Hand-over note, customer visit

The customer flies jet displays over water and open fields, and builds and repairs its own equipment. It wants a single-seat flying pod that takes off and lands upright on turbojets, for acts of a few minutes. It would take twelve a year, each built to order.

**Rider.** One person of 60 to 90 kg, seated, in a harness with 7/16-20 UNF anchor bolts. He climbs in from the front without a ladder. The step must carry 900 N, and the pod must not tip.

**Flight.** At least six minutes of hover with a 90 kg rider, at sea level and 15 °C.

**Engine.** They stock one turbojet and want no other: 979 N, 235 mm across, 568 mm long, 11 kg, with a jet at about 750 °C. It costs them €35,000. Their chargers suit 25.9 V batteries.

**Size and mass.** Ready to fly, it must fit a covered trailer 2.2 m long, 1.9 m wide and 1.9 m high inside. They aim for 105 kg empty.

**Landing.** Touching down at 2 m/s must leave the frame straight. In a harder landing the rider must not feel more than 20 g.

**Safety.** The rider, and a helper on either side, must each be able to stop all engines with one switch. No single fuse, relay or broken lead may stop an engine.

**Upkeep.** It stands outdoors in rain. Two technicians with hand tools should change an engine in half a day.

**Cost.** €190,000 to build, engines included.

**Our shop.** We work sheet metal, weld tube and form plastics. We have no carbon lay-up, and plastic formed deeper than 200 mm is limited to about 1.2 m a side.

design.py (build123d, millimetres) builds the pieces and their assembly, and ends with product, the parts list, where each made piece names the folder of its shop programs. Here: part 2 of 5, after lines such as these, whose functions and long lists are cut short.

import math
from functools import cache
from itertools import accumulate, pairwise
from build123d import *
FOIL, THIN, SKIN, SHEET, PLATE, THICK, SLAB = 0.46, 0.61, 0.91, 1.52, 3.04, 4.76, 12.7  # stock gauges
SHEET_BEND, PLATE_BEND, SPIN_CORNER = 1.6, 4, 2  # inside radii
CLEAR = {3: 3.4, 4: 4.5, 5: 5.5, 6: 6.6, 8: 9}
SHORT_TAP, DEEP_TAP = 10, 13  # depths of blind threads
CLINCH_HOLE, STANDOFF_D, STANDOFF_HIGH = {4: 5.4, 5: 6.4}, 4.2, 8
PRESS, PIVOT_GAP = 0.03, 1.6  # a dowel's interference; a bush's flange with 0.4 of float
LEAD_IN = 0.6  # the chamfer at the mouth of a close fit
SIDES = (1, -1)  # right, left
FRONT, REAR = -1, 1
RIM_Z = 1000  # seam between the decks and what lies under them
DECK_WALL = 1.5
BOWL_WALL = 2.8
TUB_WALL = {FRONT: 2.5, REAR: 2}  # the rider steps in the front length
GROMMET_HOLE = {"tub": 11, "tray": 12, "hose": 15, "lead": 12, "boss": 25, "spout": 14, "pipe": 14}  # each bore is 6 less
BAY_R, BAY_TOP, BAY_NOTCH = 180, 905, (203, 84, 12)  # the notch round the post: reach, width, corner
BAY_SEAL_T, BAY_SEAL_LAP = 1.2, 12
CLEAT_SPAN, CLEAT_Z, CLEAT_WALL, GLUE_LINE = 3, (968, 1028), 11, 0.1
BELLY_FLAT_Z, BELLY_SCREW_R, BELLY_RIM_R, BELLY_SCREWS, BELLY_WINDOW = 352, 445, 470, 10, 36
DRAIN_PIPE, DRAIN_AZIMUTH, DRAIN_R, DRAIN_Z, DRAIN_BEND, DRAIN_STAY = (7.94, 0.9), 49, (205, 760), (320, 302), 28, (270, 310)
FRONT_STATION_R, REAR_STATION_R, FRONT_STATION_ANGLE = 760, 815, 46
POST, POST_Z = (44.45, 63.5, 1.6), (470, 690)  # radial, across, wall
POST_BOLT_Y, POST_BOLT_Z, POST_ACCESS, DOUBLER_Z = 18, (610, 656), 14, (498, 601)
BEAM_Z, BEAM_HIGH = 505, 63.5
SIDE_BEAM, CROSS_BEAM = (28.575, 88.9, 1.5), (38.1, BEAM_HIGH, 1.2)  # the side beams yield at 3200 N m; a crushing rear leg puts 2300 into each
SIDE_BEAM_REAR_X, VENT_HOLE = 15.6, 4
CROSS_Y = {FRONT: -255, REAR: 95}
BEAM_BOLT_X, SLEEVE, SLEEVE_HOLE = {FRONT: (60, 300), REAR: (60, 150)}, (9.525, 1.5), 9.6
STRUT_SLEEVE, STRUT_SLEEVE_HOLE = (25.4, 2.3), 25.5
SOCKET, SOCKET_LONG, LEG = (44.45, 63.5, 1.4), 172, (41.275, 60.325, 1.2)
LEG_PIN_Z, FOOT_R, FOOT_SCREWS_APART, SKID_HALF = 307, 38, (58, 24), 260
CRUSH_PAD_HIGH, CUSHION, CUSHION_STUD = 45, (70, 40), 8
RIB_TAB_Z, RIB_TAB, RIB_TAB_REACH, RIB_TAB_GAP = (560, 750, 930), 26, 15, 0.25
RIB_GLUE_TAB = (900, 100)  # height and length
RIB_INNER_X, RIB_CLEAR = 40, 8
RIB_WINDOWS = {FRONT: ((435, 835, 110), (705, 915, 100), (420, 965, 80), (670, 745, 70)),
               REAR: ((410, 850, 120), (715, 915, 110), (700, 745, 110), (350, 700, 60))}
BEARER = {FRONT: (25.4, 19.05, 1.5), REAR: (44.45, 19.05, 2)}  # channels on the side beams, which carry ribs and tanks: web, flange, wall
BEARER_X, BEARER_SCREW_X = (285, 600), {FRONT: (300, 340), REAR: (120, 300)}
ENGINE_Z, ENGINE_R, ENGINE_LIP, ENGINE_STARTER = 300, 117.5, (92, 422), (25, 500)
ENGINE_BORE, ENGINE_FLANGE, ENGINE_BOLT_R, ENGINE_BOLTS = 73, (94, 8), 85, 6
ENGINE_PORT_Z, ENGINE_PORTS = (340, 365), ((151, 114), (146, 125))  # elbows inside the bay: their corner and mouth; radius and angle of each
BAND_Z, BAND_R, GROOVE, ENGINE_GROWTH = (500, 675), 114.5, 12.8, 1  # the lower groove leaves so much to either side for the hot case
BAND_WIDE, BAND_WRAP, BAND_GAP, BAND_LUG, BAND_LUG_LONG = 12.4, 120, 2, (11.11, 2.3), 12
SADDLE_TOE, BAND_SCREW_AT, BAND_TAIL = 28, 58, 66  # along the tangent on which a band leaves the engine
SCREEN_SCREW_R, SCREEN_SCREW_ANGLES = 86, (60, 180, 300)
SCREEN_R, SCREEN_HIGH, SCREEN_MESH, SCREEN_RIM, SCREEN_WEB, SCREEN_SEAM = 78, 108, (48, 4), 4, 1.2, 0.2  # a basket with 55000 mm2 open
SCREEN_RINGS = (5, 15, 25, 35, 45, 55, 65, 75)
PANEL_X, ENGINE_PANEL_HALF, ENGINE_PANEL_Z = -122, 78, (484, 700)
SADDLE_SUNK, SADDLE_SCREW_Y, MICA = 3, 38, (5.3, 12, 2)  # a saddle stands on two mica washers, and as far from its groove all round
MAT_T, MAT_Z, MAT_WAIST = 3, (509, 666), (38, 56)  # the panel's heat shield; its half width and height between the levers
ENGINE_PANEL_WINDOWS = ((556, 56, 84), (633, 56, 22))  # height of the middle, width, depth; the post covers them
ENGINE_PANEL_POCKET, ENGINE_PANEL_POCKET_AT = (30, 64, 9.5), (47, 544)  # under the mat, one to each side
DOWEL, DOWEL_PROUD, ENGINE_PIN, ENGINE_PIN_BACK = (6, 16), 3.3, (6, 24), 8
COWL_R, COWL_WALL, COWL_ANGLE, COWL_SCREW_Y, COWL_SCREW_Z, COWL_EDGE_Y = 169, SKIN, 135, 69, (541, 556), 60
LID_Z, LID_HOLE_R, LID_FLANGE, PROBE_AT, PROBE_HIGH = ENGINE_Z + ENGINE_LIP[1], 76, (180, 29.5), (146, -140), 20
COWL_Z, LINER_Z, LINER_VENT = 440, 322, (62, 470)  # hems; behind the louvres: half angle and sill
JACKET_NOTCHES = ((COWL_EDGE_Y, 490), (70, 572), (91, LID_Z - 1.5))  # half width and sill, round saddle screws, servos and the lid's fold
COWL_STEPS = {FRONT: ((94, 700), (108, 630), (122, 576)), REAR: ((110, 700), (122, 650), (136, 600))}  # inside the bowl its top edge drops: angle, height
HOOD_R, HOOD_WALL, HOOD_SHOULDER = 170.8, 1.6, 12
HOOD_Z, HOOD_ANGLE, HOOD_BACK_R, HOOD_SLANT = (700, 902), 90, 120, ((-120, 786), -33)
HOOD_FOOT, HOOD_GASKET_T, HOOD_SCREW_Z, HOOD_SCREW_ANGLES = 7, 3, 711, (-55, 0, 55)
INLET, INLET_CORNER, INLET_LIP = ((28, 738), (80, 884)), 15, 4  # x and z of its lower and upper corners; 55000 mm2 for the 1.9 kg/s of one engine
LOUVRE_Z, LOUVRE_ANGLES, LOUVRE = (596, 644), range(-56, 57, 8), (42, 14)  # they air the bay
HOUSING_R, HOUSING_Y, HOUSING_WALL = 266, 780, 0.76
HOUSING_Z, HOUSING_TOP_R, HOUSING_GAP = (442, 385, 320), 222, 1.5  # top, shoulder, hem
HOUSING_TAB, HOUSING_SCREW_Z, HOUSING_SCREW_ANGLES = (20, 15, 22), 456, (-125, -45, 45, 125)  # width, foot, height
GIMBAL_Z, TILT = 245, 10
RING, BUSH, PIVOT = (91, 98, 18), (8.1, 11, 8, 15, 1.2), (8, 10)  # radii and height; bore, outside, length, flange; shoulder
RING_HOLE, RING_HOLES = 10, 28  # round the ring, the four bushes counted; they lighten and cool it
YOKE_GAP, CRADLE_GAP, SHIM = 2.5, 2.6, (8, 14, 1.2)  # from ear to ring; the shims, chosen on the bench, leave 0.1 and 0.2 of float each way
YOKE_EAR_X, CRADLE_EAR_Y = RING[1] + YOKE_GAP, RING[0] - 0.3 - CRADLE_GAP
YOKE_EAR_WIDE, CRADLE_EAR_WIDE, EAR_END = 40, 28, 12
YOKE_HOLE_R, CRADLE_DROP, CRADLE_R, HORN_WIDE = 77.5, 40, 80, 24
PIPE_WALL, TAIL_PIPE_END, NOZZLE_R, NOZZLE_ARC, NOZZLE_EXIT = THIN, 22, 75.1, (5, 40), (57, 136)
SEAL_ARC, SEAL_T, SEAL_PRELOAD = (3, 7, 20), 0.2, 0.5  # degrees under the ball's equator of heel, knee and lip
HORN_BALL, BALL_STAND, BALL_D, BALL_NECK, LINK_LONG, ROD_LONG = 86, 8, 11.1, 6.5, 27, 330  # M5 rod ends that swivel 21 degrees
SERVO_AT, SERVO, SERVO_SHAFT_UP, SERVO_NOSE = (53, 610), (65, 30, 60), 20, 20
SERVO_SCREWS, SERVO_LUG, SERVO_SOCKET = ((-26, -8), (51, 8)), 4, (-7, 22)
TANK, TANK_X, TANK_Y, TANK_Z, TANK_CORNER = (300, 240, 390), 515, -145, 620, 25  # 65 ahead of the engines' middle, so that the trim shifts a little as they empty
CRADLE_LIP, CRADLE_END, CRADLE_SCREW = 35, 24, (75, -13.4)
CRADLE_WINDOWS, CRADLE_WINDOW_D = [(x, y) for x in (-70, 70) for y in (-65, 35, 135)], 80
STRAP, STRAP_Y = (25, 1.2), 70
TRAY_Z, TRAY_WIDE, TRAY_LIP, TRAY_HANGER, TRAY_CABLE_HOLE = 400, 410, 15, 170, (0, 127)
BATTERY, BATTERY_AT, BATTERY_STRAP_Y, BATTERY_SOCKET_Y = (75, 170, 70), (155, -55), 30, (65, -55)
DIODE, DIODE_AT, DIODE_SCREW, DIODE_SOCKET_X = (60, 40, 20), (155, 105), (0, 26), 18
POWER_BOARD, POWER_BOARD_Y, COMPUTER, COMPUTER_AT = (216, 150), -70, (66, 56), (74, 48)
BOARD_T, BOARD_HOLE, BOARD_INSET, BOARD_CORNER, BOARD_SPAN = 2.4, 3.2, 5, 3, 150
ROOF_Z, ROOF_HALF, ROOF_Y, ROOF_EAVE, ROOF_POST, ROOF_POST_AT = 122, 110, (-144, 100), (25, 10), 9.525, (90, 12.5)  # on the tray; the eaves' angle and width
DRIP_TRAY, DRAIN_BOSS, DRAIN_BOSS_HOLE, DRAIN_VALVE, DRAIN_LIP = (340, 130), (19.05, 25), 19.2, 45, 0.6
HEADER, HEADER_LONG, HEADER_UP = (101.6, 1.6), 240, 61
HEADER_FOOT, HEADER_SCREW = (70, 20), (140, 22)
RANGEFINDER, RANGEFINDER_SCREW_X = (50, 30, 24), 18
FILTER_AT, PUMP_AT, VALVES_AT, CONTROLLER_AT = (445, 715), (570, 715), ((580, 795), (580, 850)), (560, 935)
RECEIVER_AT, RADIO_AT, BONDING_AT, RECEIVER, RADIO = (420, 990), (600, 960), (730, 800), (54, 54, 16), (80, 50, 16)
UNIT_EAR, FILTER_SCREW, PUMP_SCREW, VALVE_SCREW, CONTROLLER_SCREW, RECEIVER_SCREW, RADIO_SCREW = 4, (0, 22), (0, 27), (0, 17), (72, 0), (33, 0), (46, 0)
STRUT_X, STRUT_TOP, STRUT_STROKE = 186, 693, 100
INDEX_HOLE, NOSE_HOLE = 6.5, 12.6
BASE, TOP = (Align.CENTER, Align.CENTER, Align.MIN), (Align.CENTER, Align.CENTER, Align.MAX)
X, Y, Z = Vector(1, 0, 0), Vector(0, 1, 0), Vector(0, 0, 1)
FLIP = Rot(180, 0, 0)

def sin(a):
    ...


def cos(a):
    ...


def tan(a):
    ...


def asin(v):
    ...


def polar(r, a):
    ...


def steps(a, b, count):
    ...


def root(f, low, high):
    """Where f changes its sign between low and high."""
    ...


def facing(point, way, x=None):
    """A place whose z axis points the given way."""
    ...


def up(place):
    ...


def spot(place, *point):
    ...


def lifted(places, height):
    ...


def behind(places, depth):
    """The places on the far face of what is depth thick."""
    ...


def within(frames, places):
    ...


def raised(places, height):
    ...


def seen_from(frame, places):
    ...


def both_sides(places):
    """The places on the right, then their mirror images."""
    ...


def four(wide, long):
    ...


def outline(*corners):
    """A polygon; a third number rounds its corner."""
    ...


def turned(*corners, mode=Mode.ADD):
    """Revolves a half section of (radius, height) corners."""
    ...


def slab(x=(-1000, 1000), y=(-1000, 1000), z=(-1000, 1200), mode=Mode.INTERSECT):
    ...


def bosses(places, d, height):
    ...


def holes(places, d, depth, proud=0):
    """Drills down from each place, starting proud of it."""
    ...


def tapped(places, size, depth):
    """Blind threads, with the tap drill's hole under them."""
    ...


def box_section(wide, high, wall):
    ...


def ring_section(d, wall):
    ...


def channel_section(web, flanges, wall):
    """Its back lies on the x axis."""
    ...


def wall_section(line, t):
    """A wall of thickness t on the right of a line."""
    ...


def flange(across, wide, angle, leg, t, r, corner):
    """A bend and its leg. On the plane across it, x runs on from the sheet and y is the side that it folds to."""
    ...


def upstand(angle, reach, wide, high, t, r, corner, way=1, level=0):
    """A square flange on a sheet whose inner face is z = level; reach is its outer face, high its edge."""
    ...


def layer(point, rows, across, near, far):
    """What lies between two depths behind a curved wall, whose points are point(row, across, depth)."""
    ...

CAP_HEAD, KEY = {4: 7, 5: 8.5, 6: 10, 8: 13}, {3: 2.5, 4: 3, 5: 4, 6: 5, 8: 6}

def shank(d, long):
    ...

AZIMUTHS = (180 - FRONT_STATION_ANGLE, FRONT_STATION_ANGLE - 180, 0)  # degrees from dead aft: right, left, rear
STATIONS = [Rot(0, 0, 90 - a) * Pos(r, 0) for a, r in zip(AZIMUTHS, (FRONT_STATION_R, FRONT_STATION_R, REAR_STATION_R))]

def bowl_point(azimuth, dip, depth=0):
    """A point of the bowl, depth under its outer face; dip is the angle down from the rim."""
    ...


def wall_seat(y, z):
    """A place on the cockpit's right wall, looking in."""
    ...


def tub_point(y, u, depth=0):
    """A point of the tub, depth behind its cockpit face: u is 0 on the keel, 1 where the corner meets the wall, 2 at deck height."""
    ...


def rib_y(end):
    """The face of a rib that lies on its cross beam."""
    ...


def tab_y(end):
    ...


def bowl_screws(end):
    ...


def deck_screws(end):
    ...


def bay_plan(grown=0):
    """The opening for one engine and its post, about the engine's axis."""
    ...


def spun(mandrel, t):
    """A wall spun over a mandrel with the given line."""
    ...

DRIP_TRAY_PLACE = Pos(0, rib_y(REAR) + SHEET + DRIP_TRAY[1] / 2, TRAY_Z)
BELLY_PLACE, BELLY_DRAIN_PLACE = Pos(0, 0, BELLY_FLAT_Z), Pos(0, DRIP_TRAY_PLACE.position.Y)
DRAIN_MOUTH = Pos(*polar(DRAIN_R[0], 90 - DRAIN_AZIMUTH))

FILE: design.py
@cache
def make_pipe_stay():
    """Between the belly pan and the drain pipe; drawn in (radius, height)."""
    fall, top = (DRAIN_Z[0] - DRAIN_Z[1]) / (DRAIN_R[1] - DRAIN_R[0]), BELLY_FLAT_Z - THIN
    on_pipe = lambda r: (r, DRAIN_Z[0] - fall * (r - DRAIN_R[0]) + DRAIN_PIPE[0] / 2 * math.hypot(1, fall))
    with BuildPart() as part:
        extrude(outline((DRAIN_STAY[0], top), *map(on_pipe, DRAIN_STAY), (DRAIN_STAY[1], top)), SKIN, dir=Z)
    return part.part


HOUSING_SCREWS = [facing((*polar(COWL_R, a), HOUSING_SCREW_Z), polar(1, a)) for a in HOUSING_SCREW_ANGLES]
HOUSING_PLACE = Pos(HOUSING_Y - REAR_STATION_R, 0, HOUSING_Z[0] - HOUSING_WALL) * FLIP
HOUSING_TABS = [Rot(0, 0, a) * Pos(COWL_R + 0.05, 0, HOUSING_Z[0]) for a in HOUSING_SCREW_ANGLES]
HOUSING_PILOT = 20
PANEL_BACK = PANEL_X - SLAB


def housing_line():
    """The inside of the housing, from its top down to its hem."""
    top, shoulder, hem = HOUSING_Z
    outer = HOUSING_R - HOUSING_WALL
    corners = (0, 0), (HOUSING_TOP_R, 0), (outer, top - shoulder - HOUSING_WALL), (outer, top - hem - HOUSING_WALL)
    return FilletPolyline(*corners, radius=12, mode=Mode.PRIVATE)


def housing_opening():
    """Round the cowl, which stands aft of the housing's middle, and the leg socket."""
    with BuildSketch() as sketch:
        with Locations((REAR_STATION_R - HOUSING_Y, 0)):
            Circle(COWL_R + HOUSING_GAP)
            RectangleRounded(SOCKET[0] - PANEL_BACK + 5, SOCKET[1] + 10, 10, align=(Align.MAX, Align.CENTER))
    return sketch.sketch


@cache
def make_rear_housing():
    line = housing_line()
    with BuildPart() as part:
        spun(line, HOUSING_WALL)
        extrude(housing_opening(), 2 * HOUSING_WALL, both=True, mode=Mode.SUBTRACT)
    return part.part


@cache
def make_housing_tab():
    """The origin is under its heel; its foot is welded on the housing, and its back is screwed to the cowl."""
    wide, foot, high = HOUSING_TAB
    with BuildPart() as part:
        slab(x=(SHEET + SHEET_BEND, foot), y=(-wide / 2, wide / 2), z=(0, SHEET), mode=Mode.ADD)
        upstand(180, 0, wide, high - SHEET, SHEET, SHEET_BEND, 5, level=SHEET)
        holes([facing((SHEET, 0, HOUSING_SCREW_Z - HOUSING_Z[0]), X)], CLEAR[4], SHEET)
    return part.part


def on_panel(y, z):
    """A place on the back of an engine panel, looking inboard."""
    return facing((PANEL_BACK, y, z), -X, Z)


COWL_SCREWS = [on_panel(side * COWL_SCREW_Y, z) for side in SIDES for z in COWL_SCREW_Z]
HOOD_SCREWS = [facing((*polar(COWL_R, a), HOOD_SCREW_Z), polar(1, a)) for a in HOOD_SCREW_ANGLES]
COWL_BACK, HOOD_FOOT_Z = PANEL_BACK - FOIL - COWL_WALL, LID_Z + THIN + HOOD_GASKET_T


def jacket_corners(r, back):
    """Where a sheet that is rolled round the engine leaves its circle, and where it meets the plane behind the engine panel."""
    leave = Vector(*polar(r, COWL_ANGLE))
    return leave, leave + Vector(*polar((leave.X - back) / sin(COWL_ANGLE), COWL_ANGLE + 90))


def jacket_section(r, back, edge, t, bend):
    """That sheet, with two flanges that end an edge from the middle."""
    leave, knee = jacket_corners(r, back)
    with BuildLine() as line:
        for side in SIDES:
            FilletPolyline((-leave.X, -side * leave.Y), (-knee.X, -side * knee.Y), (-back, -side * edge), radius=bend)
        CenterArc((0, 0), r, 180 - COWL_ANGLE, 2 * COWL_ANGLE)
    return Rot(0, 0, 180) * wall_section(line.line, t)


def cowl_plan(back):
    """All that lies inside the cowl's outer face, as far as a plane behind the engine."""
    leave, knee = jacket_corners(COWL_R, back)
    with BuildSketch() as sketch:
        with BuildLine():
            Polyline(leave, knee, (knee.X, -knee.Y), (leave.X, -leave.Y))
            CenterArc((0, 0), COWL_R, -COWL_ANGLE, 2 * COWL_ANGLE)
        make_face()
    return sketch.sketch


def notch_jacket(notches):
    for half, sill in notches:
        slab(x=(-COWL_R, PANEL_X), y=(-half, half), z=(sill, RIM_Z), mode=Mode.SUBTRACT)


def sector(angle, r=400):
    """The plan of all that lies within an angle of outboard."""
    return outline((0, 0), *[polar(r, a) for a in steps(-angle, angle, 4)])


def hood_plan(depth=0):
    """Round outboard, and drawn in behind the intake screen."""
    r, back, touch = HOOD_R - depth, HOOD_BACK_R - depth, HOOD_ANGLE + 90 - asin(HOOD_BACK_R / HOOD_R)
    corner = root(lambda a: r * cos(a - touch) - back, 60, 120)
    with BuildSketch() as sketch:
        with BuildLine():
            front, rear = CenterArc((0, 0), r, -corner, 2 * corner), CenterArc((0, 0), back, touch, 360 - 2 * touch)
            Line(front @ 1, rear @ 0)
            Line(rear @ 1, front @ 0)
        make_face()
    return sketch.sketch


@cache
def hood_body(depth=0, floor=HOOD_FOOT_Z):
    """The duct as a solid, depth inside its outer face."""
    (knee_x, knee_z), ridge_x = HOOD_SLANT
    top, r = HOOD_Z[1] - depth, HOOD_R - depth
    with BuildPart() as body:
        extrude(Pos(0, 0, floor) * hood_plan(depth), top - floor, dir=Z)
        turned((0, floor), (r, floor), (r, top, HOOD_SHOULDER - depth), (0, top), mode=Mode.INTERSECT)
        split(bisect_by=Plane((knee_x, 0, knee_z), z_dir=(knee_z - HOOD_Z[1], 0, ridge_x - knee_x)).offset(-depth), keep=Keep.BOTTOM)
    return body.part


def inlet_profile():
    """The hood's mouth, seen from the side."""
    (low_x, low_z), (high_x, high_z) = INLET
    return outline((low_x, low_z, INLET_CORNER), (2 * HOOD_R, low_z), (2 * HOOD_R, high_z), (high_x, high_z, INLET_CORNER))


@cache
def inlet_lip():
    """A round bead along the mouth's edge, which lets the air in without breaking away."""
    with BuildPart() as drum:
        Cylinder(HOOD_R - INLET_LIP + 1, RIM_Z, rotation=(0, 0, 180), align=BASE)
        extrude(Plane.XZ * inlet_profile(), HOOD_R, both=True, mode=Mode.INTERSECT)
    path = drum.faces().sort_by(SortBy.AREA)[-1].outer_wire()
    with BuildPart() as lip:
        sweep(Plane(path @ 0, z_dir=path % 0) * Face(Wire.make_circle(INLET_LIP)), path)
    return lip.part


@cache
def make_hood():
    """The intake duct. It stands on its gasket on the fire lid, hangs on the cowl's cool side and touches no part of the engine;
    it is open only to the air outside the bowl, far above the jet."""
    outside, room, foot, lip, mouth = hood_body(), hood_body(HOOD_WALL, HOOD_FOOT_Z + HOOD_WALL), hood_plan(HOOD_FOOT), inlet_lip(), inlet_profile()
    with BuildPart() as part:
        extrude(Pos(0, 0, HOOD_Z[0]) * (ring_section(2 * HOOD_R, HOOD_WALL) & sector(HOOD_ANGLE)), HOOD_FOOT_Z - HOOD_Z[0], dir=Z)
        add(outside)
        add(room, mode=Mode.SUBTRACT)
        extrude(Pos(0, 0, HOOD_FOOT_Z) * foot, HOOD_WALL, dir=Z, mode=Mode.SUBTRACT)
        extrude(Plane.XZ * mouth, HOOD_R, both=True, mode=Mode.SUBTRACT)
        add(lip)
        holes(HOOD_SCREWS, CLEAR[4], 1, 2 * HOOD_WALL)
    return part.part


@cache
def make_hood_gasket():
    outer, inner = hood_plan(HOOD_R - COWL_R), hood_plan(HOOD_FOOT + 3)
    with BuildPart() as part:
        extrude(outer, HOOD_GASKET_T, dir=Z)
        extrude(inner, HOOD_GASKET_T, dir=Z, mode=Mode.SUBTRACT)
    return part.part


@cache
def make_cowl(end):
    """It lies on the liner, and the same screws hold both."""
    section = jacket_section(COWL_R - COWL_WALL, PANEL_BACK - FOIL, COWL_EDGE_Y, COWL_WALL, SHEET_BEND)
    louvre = Solid.extrude(SlotOverall(*LOUVRE).face(), -Z * 3 * COWL_WALL)
    with BuildPart() as part:
        extrude(Pos(0, 0, COWL_Z) * section, LID_Z - COWL_Z, dir=Z)
        for angle, z in COWL_STEPS[end]:
            extrude(Pos(0, 0, z) * outline((0, 0), polar(400, angle), (-400, 400), (-400, -400), polar(400, -angle)), LID_Z, dir=Z, mode=Mode.SUBTRACT)
        notch_jacket(JACKET_NOTCHES[1:2])
        add([louvre.moved(facing((*polar(COWL_R + 1, a), z), polar(1, a), Z)) for a in LOUVRE_ANGLES for z in LOUVRE_Z], mode=Mode.SUBTRACT)
        holes(COWL_SCREWS, CLEAR[4], 0, 2 * COWL_WALL)
        holes(HOOD_SCREWS + HOUSING_SCREWS * (end == REAR), CLINCH_HOLE[4], 2 * COWL_WALL, 1)
    return part.part


# ================================================================ frame, ribs, trays and legs
POST_X = PANEL_BACK - POST[0] / 2
BEAM_MID, BEAM_TOP, SIDE_BEAM_MID = BEAM_Z + BEAM_HIGH / 2, BEAM_Z + BEAM_HIGH, BEAM_Z + SIDE_BEAM[1] / 2
POST_PLACE = Pos(POST_X, 0, POST_Z[0])
PANEL_BOLTS = [on_panel(side * POST_BOLT_Y, z) for side in SIDES for z in POST_BOLT_Z]
PANEL_DOWELS = [on_panel(0, z) for z in POST_BOLT_Z]
DOUBLER_PLACE = facing((PANEL_BACK - POST[0], 0, sum(DOUBLER_Z) / 2), -X, Z)
BEAM_FROM = spot(STATIONS[0], PANEL_BACK - POST[0] - PLATE, 0, SIDE_BEAM_MID)
BEAM_TO = spot(STATIONS[2], PANEL_BACK - POST[0] - PLATE, -SIDE_BEAM_REAR_X, SIDE_BEAM_MID)
BEAM_RUN = BEAM_TO - BEAM_FROM
BEAM_SPLAY = asin(-BEAM_RUN.X / BEAM_RUN.length)
SIDE_BEAM_MITRES = (BEAM_SPLAY - FRONT_STATION_ANGLE, BEAM_SPLAY)
SIDE_BEAM_PLACES = both_sides([facing(BEAM_FROM, Z, BEAM_RUN)])
SIDE_BEAM_PLACES[1] *= FLIP
BEAM_VENT, BEAM_STRUTS = Pos(BEAM_RUN.length / 4, 0, SIDE_BEAM[1] / 2), [Pos(side * STRUT_X, 0, BEAM_HIGH / 2) for side in SIDES]
SOCKET_TOP = POST_Z[0] - PLATE
FOOT_Z = CUSHION[1] + CRUSH_PAD_HIGH
LEG_LOW = FOOT_Z + PLATE
FOOT_SCREWS = four(*FOOT_SCREWS_APART)
LEG_PIN = facing((POST_X - SOCKET[0] / 2, 0, LEG_PIN_Z), -X)
SKID_ARM_LONG = SKID_HALF + FOOT_R / 2 - LEG[1] / 2
SKID_ARMS = [facing((POST_X, side * LEG[1] / 2, LEG_LOW + LEG[1] / 2), Y * side, X) for side in SIDES]
FEET = within(STATIONS[:2], [Pos(POST_X, 0, FOOT_Z)]) + within(STATIONS[2:], [Pos(POST_X, side * SKID_HALF, FOOT_Z) for side in SIDES])


def beam_inside(y):
    """The inner face of the right side beam."""
    return BEAM_FROM.X - (y - BEAM_FROM.Y) * tan(BEAM_SPLAY) - SIDE_BEAM[0] / 2 / cos(BEAM_SPLAY)


def beam_bolts(end):
    return [facing((side * x, rib_y(end), BEAM_MID), Y * end) for x in BEAM_BOLT_X[end] for side in SIDES]


def mitred(section, start, end, mitres):
    """A length of box tube along x, between two saw cuts."""
    extrude(Plane.YZ.offset(start - section[0]) * box_section(*section), end - start + 2 * section[0], dir=X)
    for x, mitre, keep in zip((start, end), mitres, (Keep.TOP, Keep.BOTTOM)):
        split(bisect_by=Plane((x, 0, 0), z_dir=polar(1, -mitre)), keep=keep)


@cache
def make_post():
    local = lambda places: seen_from(POST_PLACE, places)
    with BuildPart() as part:
        extrude(box_section(*POST), POST_Z[1] - POST_Z[0])
        holes(local(PANEL_BOLTS), CLEAR[8], 0, 2 * POST[2])
        holes(local(PANEL_DOWELS), DOWEL[0] + 0.1, 0, 2 * POST[2])
        holes(local(lifted(PANEL_BOLTS, POST[0])), POST_ACCESS, 2 * POST[2])
    return part.part


@cache
def make_post_cap():
    with BuildPart() as part:
        with BuildSketch():
            RectangleRounded(*POST[:2], 2 * POST[2])
        extrude(amount=SHEET)
    return part.part


@cache
def make_post_foot():
    """It has no hole: the leg under it is open to the jet's wash."""
    with BuildPart() as part:
        with BuildSketch():
            RectangleRounded(*POST[:2], 2 * POST[2])
        extrude(amount=PLATE)
    return part.part


@cache
def make_post_doubler():
    """It takes the side beam, and leads its moment into the post's side walls."""
    with BuildPart() as part:
        with BuildSketch():
            RectangleRounded(DOUBLER_Z[1] - DOUBLER_Z[0], POST[1], 2)
        extrude(amount=PLATE)
    return part.part


@cache
def make_side_beam():
    with BuildPart() as part:
        mitred(SIDE_BEAM, 0, BEAM_RUN.length, SIDE_BEAM_MITRES)
        holes([BEAM_VENT], VENT_HOLE, SIDE_BEAM[1])
    return part.part


@cache
def make_cross_beam(end):
    half = beam_inside(CROSS_Y[end])
    with BuildPart() as part:
        mitred(CROSS_BEAM, -half, half, (BEAM_SPLAY, -BEAM_SPLAY))
        holes(BEAM_STRUTS, STRUT_SLEEVE_HOLE, BEAM_HIGH)
        holes(seen_from(Pos(0, CROSS_Y[end], BEAM_MID), beam_bolts(end)), SLEEVE_HOLE, CROSS_BEAM[0])
    return part.part

@cache
def make_bay_seal(end):
    """A fireproof apron, bonded inside the bowl round an engine's opening, and with firewall sealant to all that passes through it."""
    k, near = 2 * (end == REAR), BOWL_WALL + GLUE_LINE
    station, plan, cowl, hood = STATIONS[k], bay_plan(BAY_SEAL_LAP), cowl_plan(COWL_BACK), hood_body(0, LID_Z)
    with BuildPart() as module:
        extrude(cowl, LID_Z + THIN, dir=Z)
        slab(x=(-COWL_R, PANEL_BACK), y=(-COWL_EDGE_Y, COWL_EDGE_Y), mode=Mode.SUBTRACT)
        slab(x=(PANEL_BACK - POST[0], PANEL_BACK), y=(-POST[1] / 2, POST[1] / 2), z=(0, LID_Z), mode=Mode.ADD)
    cloth = seen_from(station, [layer(bowl_point, steps(AZIMUTHS[k] - 20, AZIMUTHS[k] + 20, 10), steps(6, 62, 28), near, near + BAY_SEAL_T)])[0]
    with BuildPart() as part:
        add(cloth)
        extrude(plan, BAY_TOP + BAY_SEAL_LAP, dir=Z, mode=Mode.INTERSECT)
        add(module.part, mode=Mode.SUBTRACT)
        add(hood, mode=Mode.SUBTRACT)
        if end == FRONT:
            extrude(Pos(0, 0, HOOD_Z[0]) * (ring_section(2 * HOOD_R, 2 * HOOD_WALL) & sector(HOOD_ANGLE)), LID_Z - HOOD_Z[0], dir=Z, mode=Mode.SUBTRACT)
            holes([on_panel(side * SADDLE_SCREW_Y, BAND_Z[0]) for side in SIDES], CAP_HEAD[5] + 0.5, 1, 5.2)
        else:
            add(DOUBLER_PLACE * make_post_doubler(), mode=Mode.SUBTRACT)
            for beam in seen_from(station, SIDE_BEAM_PLACES):
                extrude(beam * Plane.YZ.offset(BEAM_RUN.length + 10 - BAY_R).location * Face.make_rect(*SIDE_BEAM[:2]), BAY_R, dir=Plane(beam).x_dir, mode=Mode.SUBTRACT)
    return part.part


@cache
def make_beam_sleeve():
    """It keeps a bolt from crushing the cross beam."""
    with BuildPart() as part:
        extrude(ring_section(*SLEEVE), -CROSS_BEAM[0])
    return part.part


@cache
def make_strut_sleeve():
    with BuildPart() as part:
        extrude(ring_section(*STRUT_SLEEVE), -BEAM_HIGH)
    return part.part


@cache
def make_leg_socket():
    with BuildPart() as part:
        extrude(box_section(*SOCKET), -SOCKET_LONG)
        holes(seen_from(Pos(POST_X, 0, SOCKET_TOP), [LEG_PIN]), CLEAR[6], SOCKET[0])
    return part.part


@cache
def make_leg():
    """Its top bears on the post's foot."""
    long = SOCKET_TOP - LEG_LOW
    with BuildPart() as part:
        with BuildSketch():
            Rectangle(*LEG[:2])
        extrude(amount=long)
        chamfer(part.edges().group_by(Axis.Z)[-1], LEAD_IN)
        extrude(box_section(*LEG), long, mode=Mode.INTERSECT)
        holes(seen_from(Pos(POST_X, 0, LEG_LOW), [LEG_PIN]), SLEEVE_HOLE, SOCKET[0])
    return part.part


@cache
def make_leg_sleeve():
    """It keeps the bolt from crushing the leg; its welds are dressed flush."""
    with BuildPart() as part:
        extrude(ring_section(*SLEEVE), -LEG[0])
    return part.part


@cache
def make_skid_arm():
    """Two of them spread the rear leg over two feet, against tipping sideways."""
    with BuildPart() as part:
        extrude(box_section(*LEG), SKID_ARM_LONG)
    return part.part


@cache
def make_foot():
    with BuildPart() as part:
        extrude(ring_section(2 * FOOT_R, FOOT_R - VENT_HOLE), PLATE)
        holes(lifted(FOOT_SCREWS, PLATE), CLEAR[5], PLATE)
    return part.part


CUSHION_SEAT = Pos(0, 0, -CRUSH_PAD_HIGH) * FLIP


@cache
def make_crush_pad():
    """The origin is on its tapped top plate."""
    with BuildPart() as part:
        Cylinder(FOOT_R, CRUSH_PAD_HIGH, align=TOP)
        chamfer(part.edges().sort_by(Axis.Z)[0], 3)
        holes(FOOT_SCREWS, 5, 8)
        holes([CUSHION_SEAT], 8, CUSHION_STUD + 2)
    return part.part


@cache
def make_cushion():
    """Knitted wire, which springs and damps an ordinary landing; its stud screws into the crush pad."""
    r, high = CUSHION[0] / 2, CUSHION[1]
    with BuildPart() as part:
        turned(*shank(8, CUSHION_STUD), (r, 0), (r, high, 6), (0, high))
    return part.part


def on_rib(end, side, x, z, out=0):
    """A place on a rib's face away from the tank, with x pointing outboard."""
    return facing((side * x, rib_y(end) + end * (SHEET + out), z), Y * end, X * side)


STATION_RIBS = ((FRONT, 1), (FRONT, -1), (REAR, 1))  # the rib that carries each station's fuel units
FUEL_UNITS = ((FILTER_AT, FILTER_SCREW), (PUMP_AT, PUMP_SCREW), *((at, VALVE_SCREW) for at in VALVES_AT), (CONTROLLER_AT, CONTROLLER_SCREW))
CRADLE_Y, CRADLE_LONG = (rib_y(FRONT) + rib_y(REAR)) / 2, rib_y(REAR) - rib_y(FRONT)
BEARER_Z = BEAM_Z + SIDE_BEAM[1]


def unit_seats(pitch):
    """The places under a unit's two ears."""
    return [Pos(way * pitch[0], way * pitch[1]) for way in SIDES]


def unit_screws(end, side):
    """Their places on a rib's open face."""
    units = [*(FUEL_UNITS if (end, side) in STATION_RIBS else [(RADIO_AT, RADIO_SCREW)]), *[(RECEIVER_AT, RECEIVER_SCREW)] * (end == REAR)]
    return [p for at, pitch in units for p in within([on_rib(end, side, *at)], unit_seats(pitch))]


def cradle_screws(end, side):
    return [on_rib(end, side, TANK_X + way * CRADLE_SCREW[0], TANK_Z + CRADLE_SCREW[1]) for way in SIDES]


def bearer_screws(end, side):
    """Inboard of the tank, they hold a bearer to the rib."""
    return [on_rib(end, side, x, TANK_Z + CRADLE_SCREW[1]) for x in BEARER_SCREW_X[end]]


def bearer_place(end, side=1):
    """On the middle of a channel's back, which lies on the ribs; x points to the given side, and z away from the ribs."""
    return facing((0, rib_y(end) + end * SHEET, BEARER_Z + BEARER[end][0] / 2), Y * end, X * side)


def bearer_holes(end):
    return seen_from(bearer_place(end), [p for side in SIDES[:1 + (end == REAR)] for p in bearer_screws(end, side) + cradle_screws(end, side)])


@cache
def make_bearer(end):
    """It takes a tank's weight straight to the side beam, and keeps the rib flat: at the front one a side, at the rear one right across."""
    start = BEARER_X[0] if end == FRONT else -BEARER_X[1]
    with BuildPart() as part:
        extrude(Plane.YZ.offset(start) * channel_section(*BEARER[end]), BEARER_X[1] - start, dir=X)
        holes(bearer_holes(end), CLEAR[5], 0, BEARER[end][2])
    return part.part


def screwed_tabs(end):
    """The outer faces of a right rib's tabs, from the lowest on the bowl round to the cockpit wall."""
    skirt, wall = deck_screws(end)
    return lifted(bowl_screws(end), -BOWL_WALL - RIB_TAB_GAP) + lifted([skirt], -DECK_WALL - RIB_TAB_GAP / 2) + lifted([wall], -DECK_WALL)


def tab_bend(end, seat):
    """The plane across the bend that puts a tab on a seat, its angle, and the flat from there to the seat."""
    normal = up(seat)
    out = Vector(normal.X, 0, normal.Z).normalized()
    angle = 90 + end * asin(normal.Y)
    run = out * cos(angle) + Y * end * sin(angle)
    reach = abs(seat.position.Y - rib_y(end)) / sin(angle)
    setback = (SHEET_BEND + SHEET) * tan(angle / 2)
    start = seat.position - run * reach - out * setback + Y * end * SHEET
    return Plane(start, x_dir=out, z_dir=out.cross(Y * end)), angle, reach - setback


@cache
def make_rib(end, side):
    glued = wall_seat(tab_y(end), RIB_GLUE_TAB[0]) * Pos(0, 0, -TUB_WALL[end] - GLUE_LINE)
    tabs = [(*tab_bend(end, seat), wide) for seat, wide in [*((s, RIB_TAB) for s in screwed_tabs(end)), (glued, RIB_GLUE_TAB[1])]]
    roots = [across.origin - across.z_dir * end * way * wide / 2 for across, _, _, wide in tabs for way in SIDES]
    floor = [tub_point(rib_y(end), u, TUB_WALL[end] + RIB_CLEAR) for u in steps(1, 0.15, 10)]
    step, low, notch = beam_inside(rib_y(end)) - RIB_CLEAR / 2, BEAM_Z + 2, BEAM_Z + SIDE_BEAM[1] + 1
    past = step + SIDE_BEAM[0] / cos(BEAM_SPLAY) + RIB_CLEAR
    with BuildPart() as part:
        with BuildSketch(Plane.XZ.offset(-rib_y(end))):
            with BuildLine():
                keel = Spline([(p.X, p.Z) for p in floor])
                Polyline(keel @ 1, (RIB_INNER_X, floor[-1].Z - RIB_CLEAR), (RIB_INNER_X, low), (step, low), (step, notch), (past, notch), (past, RIB_TAB_Z[0]),
                         *[(p.X, p.Z) for p in roots], keel @ 0)
            make_face()
        extrude(amount=SHEET, dir=Y * end)
        for across, angle, flat, wide in tabs:
            flange(across, wide, angle, flat + 10, SHEET, SHEET_BEND, 5)
        holes(screwed_tabs(end), CLINCH_HOLE[5], SHEET)
        for x, z, d in RIB_WINDOWS[end]:
            holes([on_rib(end, 1, x, z)], d, SHEET)
        holes([on_rib(end, 1, x, BEAM_MID) for x in BEAM_BOLT_X[end]], CLEAR[6], SHEET)
        holes(cradle_screws(end, 1), CLEAR[5], SHEET)
        holes(bearer_screws(end, 1), CLINCH_HOLE[5], SHEET)
        holes(both_sides(unit_screws(end, side) + [on_rib(end, side, *BONDING_AT)] * (end == FRONT)), CLINCH_HOLE[4], SHEET)
        if side < 0:
            mirror(about=Plane.YZ, mode=Mode.REPLACE)
    return part.part


def tray(wide, long, lip, gap=4):
    """A floor with its top at z = 0 and a lip along each side, which ends a gap of bend radii from each corner; the sizes are outside ones."""
    corner = SHEET + SHEET_BEND
    Box(wide - 2 * corner, long - 2 * corner, SHEET, align=TOP)
    for angle in (0, 180):
        upstand(angle, wide / 2, long - 2 * gap * corner, lip, SHEET, SHEET_BEND, 6)


TANK_PLACES = [Pos(side * TANK_X, TANK_Y, TANK_Z) for side in SIDES]
CRADLE_PLACES = [Pos(side * TANK_X, CRADLE_Y, TANK_Z) for side in SIDES]
CRADLE_WIDE = TANK[0] + 2 * SHEET + 1
CRADLE_NUTS = [facing((way * CRADLE_SCREW[0], end * (CRADLE_LONG / 2 - SHEET), CRADLE_SCREW[1]), -Y * end) for end in (FRONT, REAR) for way in SIDES]


@cache
def make_tank_cradle():
    """Its ends are folded down, so that no screw faces the bladder."""
    with BuildPart() as part:
        tray(CRADLE_WIDE, CRADLE_LONG, CRADLE_LIP)
        for angle in (90, 270):
            upstand(angle, CRADLE_LONG / 2, TANK[0] - 2 * TANK_CORNER, CRADLE_END, SHEET, SHEET_BEND, 10, -1, -SHEET)
        holes(CRADLE_NUTS, CLINCH_HOLE[5], SHEET)
        holes([Pos(*at) for at in CRADLE_WINDOWS], CRADLE_WINDOW_D, SHEET)
    return part.part


TRAY_PLACE = Pos(0, CRADLE_Y, TRAY_Z)
TRAY_LONG = CROSS_Y[REAR] - CROSS_Y[FRONT] - CROSS_BEAM[0]
TRAY_HIGH = BEAM_MID + 15 - TRAY_Z
BATTERY_PLACES = [Pos(side * BATTERY_AT[0], BATTERY_AT[1]) for side in SIDES]
BOARD_Z = STANDOFF_HIGH - SHEET
POWER_BOARD_PLACE = Pos(0, POWER_BOARD_Y, BOARD_Z)
COMPUTER_PLACES = [Pos(k * COMPUTER_AT[0], COMPUTER_AT[1], BOARD_Z) for k in (1, -1, 0)]
DIODE_PLACES = [Pos(side * DIODE_AT[0], DIODE_AT[1]) for side in SIDES]
DIODE_SCREWS = within(DIODE_PLACES, unit_seats(DIODE_SCREW))
HEADER_PLACE = DRIP_TRAY_PLACE * Pos(0, 0, HEADER_UP)
RANGEFINDER_PLACE = Pos(0, -CRADLE_Y, -SHEET) * Rot(0, 180, 0)


def board_holes(size):
    """One in each corner, and on a wide board two more between them."""
    wide, long = (s - 2 * BOARD_INSET for s in size)
    return four(wide, long) + [Pos(0, way * long / 2) for way in SIDES if wide > BOARD_SPAN]


BOARD_POSTS = within([POWER_BOARD_PLACE], board_holes(POWER_BOARD)) + within(COMPUTER_PLACES, board_holes(COMPUTER))
HEADER_SCREWS = behind(four(2 * HEADER_SCREW[0], 2 * HEADER_SCREW[1]), SHEET)
RANGEFINDER_SCREWS = [Pos(side * RANGEFINDER_SCREW_X, -CRADLE_Y) for side in SIDES]
ROOF_POSTS = [Pos(side * ROOF_POST_AT[0], ROOF_POST_AT[1]) for side in SIDES]
ROOF_POST_THREADS = [Pos(0, 0, ROOF_Z), FLIP]


@cache
def make_avionics_tray():
    with BuildPart() as part:
        tray(TRAY_WIDE, TRAY_LONG, TRAY_LIP)
        for angle in (90, 270):
            upstand(angle, TRAY_LONG / 2, TRAY_HANGER, TRAY_HIGH, SHEET, SHEET_BEND, 10)
        holes(seen_from(TRAY_PLACE, beam_bolts(REAR)[:2]), CLEAR[6], 2 * TRAY_LONG)
        holes(RANGEFINDER_SCREWS + ROOF_POSTS, CLEAR[4], SHEET)
        holes(DIODE_SCREWS, CLINCH_HOLE[4], SHEET)
        with BuildSketch():
            with Locations(within(BATTERY_PLACES, four(BATTERY[0] + 2.8, 2 * BATTERY_STRAP_Y))):
                SlotCenterToCenter(STRAP[0], 3, rotation=90)
        extrude(amount=-SHEET, mode=Mode.SUBTRACT)
        holes(BOARD_POSTS, STANDOFF_D, STANDOFF_HIGH)
        holes([Pos(*TRAY_CABLE_HOLE)], GROMMET_HOLE["tray"], SHEET)
    return part.part


@cache
def make_board_roof():
    """Whatever drips through the open hatch runs off beside the boards; it comes out through the hatch. The origin is under it."""
    (front, rear), (angle, eave) = ROOF_Y, ROOF_EAVE
    with BuildPart() as part:
        slab(x=(-ROOF_HALF, ROOF_HALF), y=ROOF_Y, z=(0, THIN), mode=Mode.ADD)
        for side in SIDES:
            flange(Plane((side * ROOF_HALF, (front + rear) / 2, 0), x_dir=X * side, z_dir=Y * side), rear - front, angle, eave, THIN, 1, 4)
        holes(lifted(ROOF_POSTS, THIN), CLEAR[4], THIN)
    return part.part


@cache
def make_roof_post():
    with BuildPart() as part:
        bosses([Location()], ROOF_POST, ROOF_Z)
        tapped(ROOF_POST_THREADS, 4, SHORT_TAP)
    return part.part


@cache
def make_drip_tray():
    """Under the header tank; its front wall parts the fuel from the electrics, and its corners are filled with tank sealant.
    A grommet seals it to the drain boss, and what it catches runs overboard by the drain pipe."""
    wide, long = DRIP_TRAY
    with BuildPart() as part:
        tray(wide, long, TRAY_LIP, 1.5)
        for angle, high in ((90, TRAY_LIP), (270, TRAY_HIGH)):
            upstand(angle, long / 2, wide - 3 * (SHEET + SHEET_BEND), high, SHEET, SHEET_BEND, 6)
        holes(seen_from(DRIP_TRAY_PLACE, beam_bolts(REAR)), CLEAR[6], 0, 3 * SHEET)
        holes(HEADER_SCREWS, CLEAR[4], SHEET)
        holes([Location()], GROMMET_HOLE["boss"], SHEET)
        holes(seen_from(BELLY_DRAIN_PLACE, [DRAIN_MOUTH]), GROMMET_HOLE["pipe"], SHEET)
    return part.part


# ================================================================ engine module
ENGINE_PLACE, GIMBAL = Pos(0, 0, ENGINE_Z), Pos(0, 0, GIMBAL_Z)
FLANGE_SCREWS = [facing(polar(ENGINE_BOLT_R, 360 * (k + 0.5) / ENGINE_BOLTS), -Z) for k in range(ENGINE_BOLTS)]
ENGINE_FUEL = [Pos(*polar(r, -a), ENGINE_PORT_Z[1]) for r, a in ENGINE_PORTS]  # main, start
ENGINE_PLUGS = [Pos(*polar(r, a), ENGINE_PORT_Z[1]) for r, a in ENGINE_PORTS]  # starter and igniter, speed and temperature
SCREEN_SCREWS = [Pos(*polar(SCREEN_SCREW_R, a), ENGINE_LIP[1]) for a in SCREEN_SCREW_ANGLES]
ENGINE_DOWEL = facing((PANEL_X - SADDLE_SUNK, 0, 0), -X)  # in the upper saddle; it clocks the engine
SHAFT_R, BEARING_Z = 10, (66, 326)
IMPELLER_HUB = ((18, 400), (24, 378, 30), (45, 356, 40), (82, 352))
IMPELLER_SHROUD = ((82, 364), (66, 367, 14), (56, 384, 20), (56, 400))


def vanes(count, radii, z, high, t, twist=0, lean=0):
    """A ring of blades; twist turns each about its length, lean about the axis."""
    with PolarLocations(sum(radii) / 2, count):
        with Locations((0, 0, z)):
            Box(radii[1] - radii[0], t, high, rotation=(twist, 0, lean))


@cache
def make_turbojet_case():
    """Origin in the exhaust flange."""
    (lip_r, lip_z), (starter_r, starter_z), (flange_r, flange_t) = ENGINE_LIP, ENGINE_STARTER, ENGINE_FLANGE
    with BuildPart() as part:
        # casing, with the bell mouth and the impeller's shroud
        turned((ENGINE_BORE, 0), (flange_r, 0), (flange_r, flange_t), (ENGINE_BORE + 4, flange_t), (ENGINE_BORE + 4, 62, 30), (ENGINE_R, 138, 60),
               (ENGINE_R, lip_z, ENGINE_R - lip_r), (58, lip_z, 21), (58, 384, 20), (67, 369, 12), (83, 366), (112, 366), (112, 139), (ENGINE_BORE, 64))
        for z, free in zip(BAND_Z, (ENGINE_GROWTH, 0)):
            extrude(Plane.XY.offset(z - ENGINE_Z) * ring_section(2 * ENGINE_R + 2, ENGINE_R + 1 - BAND_R), GROOVE / 2 + free, both=True, mode=Mode.SUBTRACT)
        # diffuser plate and bearing tunnel, with the two bearings as lands
        lands = [c for z in BEARING_Z for c in ((18, z), (SHAFT_R + 0.03, z), (SHAFT_R + 0.03, z + 12), (18, z + 12))]
        turned((18, 60), *lands, (18, 342), (102, 342), (102, 336), (26, 336), (24, 84), (42, 84), (42, 60))
        vanes(13, (88, 114), 353, 28, 2, lean=30)
        vanes(13, (40, 75), 72, 22, 2, twist=35)
        # annular combustor with its air holes and vaporiser tubes
        turned((40, 82), (32, 130), (32, 315, 12), (102, 315, 12), (102, 142), (74, 88), (72, 89), (100, 142), (100, 313, 10), (34, 313, 10), (34, 130), (42, 82))
        holes([facing((*polar(103, a), z), polar(1, a)) for a in range(0, 360, 45) for z in (190, 250)], 12, 5)
        with PolarLocations(68, 8):
            with Locations((0, 0, 314)):
                Cylinder(5, 120, align=TOP)
        # exhaust cone and nose starter, each on three struts
        turned((0, -68), (6, -68), (42, 10, 60), (42, 37), (0, 37))
        vanes(3, (36, 75), 22, 20, 2)
        turned((0, 414), (starter_r, 414), (starter_r, starter_z, starter_r - 1), (0, starter_z))
        vanes(3, (22, 72), 417, 6, 4)
        # fuel unions and plugs, on elbows
        for side, d in zip(SIDES, (13, 7)):
            for r, a in ENGINE_PORTS:
                bosses([facing((*polar(ENGINE_R - 2, side * a), ENGINE_PORT_Z[0]), polar(1, side * a))], d - 2, r - ENGINE_R + 2)
                bosses([Pos(*polar(r, side * a), ENGINE_PORT_Z[0] - d / 2)], d, ENGINE_PORT_Z[1] - ENGINE_PORT_Z[0] + d / 2)
        holes(FLANGE_SCREWS, 5, flange_t)
        holes(SCREEN_SCREWS, 3, 8)
        holes(raised([ENGINE_DOWEL], BAND_Z[1] - ENGINE_Z), DOWEL[0] + 0.05, DOWEL[1] + 1)
    return part.part


@cache
def make_turbojet_rotor():
    with BuildPart() as part:
        turned((0, 40), (42, 40), (42, 56), (SHAFT_R, 58), (SHAFT_R, 344), (82, 346), *IMPELLER_HUB[::-1], (8, 412), (0, 412))
        blade = Plane.XZ * outline((12, 400), (12, 350), (82, 350), *IMPELLER_SHROUD)
        extrude([(Rot(0, 0, a) * blade).face() for a in range(0, 360, 40)], 0.8, both=True)
        vanes(17, (40, 71), 48, 20, 2, twist=-40)
    return part.part


def screen_openings():
    """The basket's openings in the flat: the angle and height of each middle, and the width and height of all."""
    around, rows = SCREEN_MESH
    pitch, high = (360 - 2 * asin(SCREEN_WEB / SCREEN_R)) / around, (SCREEN_HIGH - 2 * SCREEN_RIM + SCREEN_WEB) / rows
    middles = [(180 + pitch * (i - (around - 1) / 2), SCREEN_HIGH / 2 + high * (j - (rows - 1) / 2)) for i in range(around) for j in range(rows)]
    return middles, (math.radians(pitch) * (SCREEN_R + THIN / 2) - SCREEN_WEB, high - SCREEN_WEB)


@cache
def make_intake_screen():
    """A basket over the bell mouth, rolled and welded on the fire lid; it has nearly three times the mouth's area."""
    gap, (middles, (wide, high)) = asin(SCREEN_SEAM / SCREEN_R), screen_openings()
    punch = Solid.make_box(4, wide, high, Plane((SCREEN_R - 2, -wide / 2, -high / 2)))
    with BuildPart() as part:
        with BuildSketch(Plane.XZ.rotated((0, 0, gap / 2))):
            with Locations((SCREEN_R, 0)):
                Rectangle(THIN, SCREEN_HIGH, align=Align.MIN)
        revolve(axis=Axis.Z, revolution_arc=360 - gap)
        add([punch.moved(Pos(0, 0, z) * Rot(0, 0, a)) for a, z in middles], clean=False, mode=Mode.SUBTRACT)
    return part.part


@cache
def make_screen_top():
    with BuildPart() as part:
        with BuildSketch():
            for inner, outer in pairwise(SCREEN_RINGS):
                with BuildSketch():
                    Circle(outer - SCREEN_WEB / 2)
                    Circle(inner + SCREEN_WEB / 2, mode=Mode.SUBTRACT)
            with PolarLocations(0, 6, angular_range=180):
                Rectangle(2 * SCREEN_R, SCREEN_WEB, mode=Mode.SUBTRACT)
        openings = extrude(amount=THIN, mode=Mode.PRIVATE)
        Cylinder(SCREEN_R + THIN, THIN, align=BASE)
        add(openings, mode=Mode.SUBTRACT)
    return part.part


SERVO_PLACES = [on_panel(side * SERVO_AT[0], SERVO_AT[1]) for side in SIDES]
SERVO_FIXINGS = [Pos(*at) for at in SERVO_SCREWS]
SERVO_PORT = facing((SERVO[0] - SERVO_SHAFT_UP, *SERVO_SOCKET), X)
SADDLE_SCREWS = [on_panel(side * SADDLE_SCREW_Y, z) for z in BAND_Z for side in SIDES]
ENGINE_PANEL_PLACE = facing((PANEL_BACK, 0, ENGINE_PANEL_Z[0]), X, Y)
PANEL_GROOVE = (SLAB + 2 * MICA[2], SADDLE_SUNK + MICA[2])  # width, depth


def engine_panel_plan():
    low, high = ENGINE_PANEL_Z
    with BuildSketch() as sketch:
        RectangleRounded(2 * ENGINE_PANEL_HALF, high - low, 6, align=(Align.CENTER, Align.MIN))
        for z, wide, deep in ENGINE_PANEL_WINDOWS:
            with Locations((0, z - low)):
                RectangleRounded(wide, deep, 10, mode=Mode.SUBTRACT)
    return sketch.sketch


def engine_panel_pocket(side):
    (y, z), (wide, long, _) = ENGINE_PANEL_POCKET_AT, ENGINE_PANEL_POCKET
    with BuildSketch(Plane.XY.offset(SLAB)) as sketch:
        with Locations((side * y, z - ENGINE_PANEL_Z[0])):
            RectangleRounded(wide, long, 6)
    return sketch.sketch


@cache
def make_engine_panel():
    local = lambda places: seen_from(ENGINE_PANEL_PLACE, places)
    with BuildPart() as part:
        extrude(engine_panel_plan(), SLAB)
        with Locations([(0, z - ENGINE_PANEL_Z[0], SLAB) for z in BAND_Z]):
            Box(2 * ENGINE_PANEL_HALF, *PANEL_GROOVE, align=TOP, mode=Mode.SUBTRACT)
        for side in SIDES:
            extrude(engine_panel_pocket(side), -ENGINE_PANEL_POCKET[2], mode=Mode.SUBTRACT)
        holes(local(PANEL_BOLTS), 8, SLAB)
        holes(local(PANEL_DOWELS), DOWEL[0] - PRESS, SLAB)
        holes(local(SERVO_PLACES), SERVO_NOSE + 0.1, SLAB)
        holes(local(within(SERVO_PLACES, SERVO_FIXINGS)), 5, SLAB)
        holes(local(COWL_SCREWS), 4, SLAB)
        holes(local(SADDLE_SCREWS), CLEAR[5], SLAB)
        holes(local([on_panel(0, BAND_Z[1])]), ENGINE_PIN[0] + PRESS, SLAB)
    return part.part


@cache
def make_panel_mat():
    """It shades the engine panel from the case. With the mica under the saddles, 0.55 W/K reach the panel and its servos:
    they warm by 24 K in a tankful, and settle at 73 C."""
    (low, high), (half, waist) = MAT_Z, MAT_WAIST
    with BuildPart() as part:
        with BuildSketch():
            with Locations((0, (low + high) / 2)):
                Rectangle(2 * ENGINE_PANEL_HALF, high - low)
            with Locations([(side * ENGINE_PANEL_HALF, SERVO_AT[1]) for side in SIDES]):
                Rectangle(2 * (ENGINE_PANEL_HALF - half), waist, mode=Mode.SUBTRACT)
        extrude(amount=MAT_T)
    return part.part


BAND_PAIR = [Location(), FLIP]
BAND_LEAVES = Rot(0, 0, BAND_WRAP) * Pos(BAND_R, 0)  # y runs along the band's tail
BAND_HOLE = BAND_LEAVES * facing((SHEET, BAND_SCREW_AT, 0), X)
BAND_LUG_PLACE = facing((BAND_R + SHEET + BAND_LUG[0] / 2, BAND_GAP / 2 + BAND_LUG_LONG, 0), Y)
BAND_SCREWS, BAND_LUGS = within(BAND_PAIR, [BAND_HOLE]), within(BAND_PAIR, [BAND_LUG_PLACE])
SADDLE_THREADS = lifted(BAND_SCREWS, -SHEET) + [facing((PANEL_X - SADDLE_SUNK, side * SADDLE_SCREW_Y, 0), -X) for side in SIDES]


def saddle_plan():
    heel = (BAND_LEAVES.position.X - PANEL_X + SADDLE_SUNK) / sin(BAND_WRAP)
    half = [spot(BAND_LEAVES, *p) for p in ((-10, SADDLE_TOE), (0, SADDLE_TOE), (0, heel))]
    with BuildSketch() as sketch:
        Polygon(*[(p.X, p.Y) for p in half], *[(p.X, -p.Y) for p in half[::-1]], align=None)
        Circle(BAND_R, mode=Mode.SUBTRACT)
    return sketch.sketch


@cache
def make_saddle():
    """About the engine's axis."""
    with BuildPart() as part:
        extrude(saddle_plan(), SLAB / 2, both=True)
        tapped(SADDLE_THREADS, 5, SHORT_TAP)
        holes([ENGINE_DOWEL], DOWEL[0] - PRESS, DOWEL[1])
    return part.part


@cache
def make_band():
    """One half of a clamp, about the engine's axis; its tail pulls straight on the saddle's flank."""
    start = asin(BAND_GAP / 2 / BAND_R)
    with BuildPart() as part:
        with BuildSketch(Plane.XZ.rotated((0, 0, start))):
            with Locations((BAND_R + SHEET / 2, 0)):
                Rectangle(SHEET, BAND_WIDE)
        revolve(axis=Axis.Z, revolution_arc=BAND_WRAP - start)
        with Locations(BAND_LEAVES * Pos(SHEET / 2, BAND_TAIL / 2)):
            Box(SHEET, BAND_TAIL, BAND_WIDE)
        holes([BAND_HOLE], CLEAR[5], SHEET)
    return part.part

@cache
def make_band_lug():
    with BuildPart() as part:
        extrude(ring_section(*BAND_LUG), -BAND_LUG_LONG)
    return part.part


@cache
def make_liner():
    """The titanium firewall, about the engine's axis. With lid, engine panel, post and bay seal it shuts the engine, its unions and its plugs off
    from the hull; their laps are filled with firewall sealant, and the bay is open only to the outside."""
    section = jacket_section(COWL_R - COWL_WALL - FOIL - 0.05, PANEL_BACK, POST[1] / 2 + 0.15, FOIL, 1)
    with BuildPart() as part:
        extrude(Pos(0, 0, LINER_Z) * section, LID_Z - LINER_Z, dir=Z)
        extrude(Pos(0, 0, LINER_VENT[1]) * sector(LINER_VENT[0]), LID_Z, dir=Z, mode=Mode.SUBTRACT)
        notch_jacket(JACKET_NOTCHES)
        holes(COWL_SCREWS, CLEAR[4], 1, 1)
        holes(HOUSING_SCREWS, 10, 3)
    return part.part


PROBE_SEAT = Pos(*polar(*PROBE_AT), THIN)
HOSE_SEATS, LEAD_SEATS, LID_HOLES = (raised(places, THIN - places[0].position.Z) for places in (ENGINE_FUEL, ENGINE_PLUGS, SCREEN_SCREWS))


@cache
def make_fire_lid():
    """Screwed on the engine's lip, it roofs the whole case; its flange laps the liner and the engine panel. The origin is under it."""
    reach = FOIL + THIN - PANEL_BACK
    plan = cowl_plan(THIN + 1 - reach)
    with BuildPart() as part:
        extrude(plan, THIN, dir=Z)
        upstand(180, reach, *LID_FLANGE, THIN, 1, 3, -1)
        holes([Pos(0, 0, THIN)], 2 * LID_HOLE_R, THIN)
        for seats, d in ((LID_HOLES, CLEAR[3]), ([PROBE_SEAT], NOSE_HOLE), (HOSE_SEATS, GROMMET_HOLE["hose"]), (LEAD_SEATS, GROMMET_HOLE["lead"])):
            holes(seats, d, THIN)
    return part.part


def tail_pipe_line():
    """From the open end of its ball up to the flange."""
    r, z = polar(ENGINE_BORE, TAIL_PIPE_END)
    top = z + ENGINE_Z - GIMBAL_Z
    with BuildLine() as line:
        Line((0, 0), (r, 0))
        CenterArc((0, z), ENGINE_BORE, -TAIL_PIPE_END, TAIL_PIPE_END)
        FilletPolyline((ENGINE_BORE, z), (ENGINE_BORE, top), (ENGINE_FLANGE[0], top), radius=SPIN_CORNER + PIPE_WALL)
        fillet(line.vertices().sort_by_distance((r, 0, 0))[0], SPIN_CORNER)
    return line.line


TAIL_PIPE_Z, TAIL_PIPE_MOUTH = GIMBAL_Z - ENGINE_BORE * sin(TAIL_PIPE_END), ENGINE_BORE * cos(TAIL_PIPE_END) - SPIN_CORNER


@cache
def make_tail_pipe():
    line = tail_pipe_line()
    with BuildPart() as part:
        spun(line, PIPE_WALL)
        Cylinder(TAIL_PIPE_MOUTH, 4 * PIPE_WALL, mode=Mode.SUBTRACT)
        holes(raised(FLANGE_SCREWS, ENGINE_Z - TAIL_PIPE_Z - PIPE_WALL), CLEAR[5], PIPE_WALL)
    return part.part


@cache
def make_nozzle_seal():
    """A spring lip on the tail pipe's ball, about its centre; the gas gets under it and presses it into the nozzle's socket."""
    (heel, knee, lip), ball = SEAL_ARC, ENGINE_BORE + PIPE_WALL + 0.02
    with BuildLine() as line:
        seat = CenterArc((0, 0), ball, -knee, knee - heel)
        Line(polar(NOZZLE_R + SEAL_PRELOAD - SEAL_T, -lip), seat @ 0)
    with BuildPart() as part:
        spun(line.line, SEAL_T)
    return part.part


def nozzle_line():
    """From the exit up to the socket that overlaps the tail pipe's ball."""
    (exit_r, exit_z), (top, low) = NOZZLE_EXIT, NOZZLE_ARC
    with BuildLine() as line:
        socket = CenterArc((0, GIMBAL_Z - exit_z), NOZZLE_R, -low, low - top)
        FilletPolyline((0, 0), (exit_r, 0), socket @ 0, radius=SPIN_CORNER)
        fillet(line.vertices().sort_by_distance(socket @ 0)[0], 6)
    return line.line


@cache
def make_nozzle():
    line = nozzle_line()
    with BuildPart() as part:
        spun(line, PIPE_WALL)
        Cylinder(NOZZLE_EXIT[0] - SPIN_CORNER, 4 * PIPE_WALL, mode=Mode.SUBTRACT)
    return part.part


YOKE_Z, CRADLE_Z = ENGINE_Z - PIPE_WALL - PLATE, GIMBAL_Z - CRADLE_DROP  # the faces that their ears fold toward
OUTER_PIVOTS = [facing((side * YOKE_EAR_X, 0, 0), -X * side) for side in SIDES]  # on the ears, looking at the ring
INNER_PIVOTS = [facing((0, side * CRADLE_EAR_Y, 0), Y * side) for side in SIDES]
HORN_R = HORN_BALL * math.sqrt(2) - BALL_STAND
HORN_ANGLES = (135, 225)
HORN_SEATS = [facing(polar(HORN_R, a), polar(1, a)) for a in HORN_ANGLES]
BUSH_SEATS = lifted(OUTER_PIVOTS, YOKE_GAP) + lifted(INNER_PIVOTS, CRADLE_GAP)
RING_WINDOWS = [facing(polar(RING[1], a), polar(1, a)) for a in (360 * k / RING_HOLES for k in range(RING_HOLES) if 4 * k % RING_HOLES)]


@cache
def make_yoke():
    reach = YOKE_EAR_X + PLATE
    with BuildPart() as part:
        with BuildSketch():
            Circle(ENGINE_FLANGE[0])
            Rectangle(2 * (YOKE_EAR_X - PLATE_BEND), YOKE_EAR_WIDE)
            Circle(YOKE_HOLE_R, mode=Mode.SUBTRACT)
        extrude(amount=PLATE)
        for angle in (0, 180):
            upstand(angle, reach, YOKE_EAR_WIDE, YOKE_Z - GIMBAL_Z + EAR_END, PLATE, PLATE_BEND, EAR_END, -1)
        holes(FLANGE_SCREWS, CLEAR[5], PLATE)
        holes(raised(OUTER_PIVOTS, GIMBAL_Z - YOKE_Z), 6, PLATE)
    return part.part


def ring_corners():
    inner, outer, half = RING[0], RING[1], RING[2] / 2
    return (outer - 0.5, -half), (outer, 0.5 - half), (outer, half - 0.5), (outer - 0.5, half), (inner, half), (inner, -half)


@cache
def make_gimbal_ring():
    with BuildPart() as part:
        turned(*ring_corners())
        holes(BUSH_SEATS, BUSH[1], 1, 9)
        holes(RING_WINDOWS, RING_HOLE, RING[1] - RING[0] + 1)
    return part.part


def bush_corners(size=BUSH):
    bore, outside, long, flange_d, flange_t = size
    r, lead = outside / 2 + 0.025, 0.4
    return ((bore / 2, -flange_t), (flange_d / 2, -flange_t), (flange_d / 2, 0), (r, 0), (r, long - lead), (r - lead, long),
            (bore / 2 + lead, long), (bore / 2, long - lead))


@cache
def make_pivot_bush(size=BUSH):
    with BuildPart() as part:
        turned(*bush_corners(size))
    return part.part
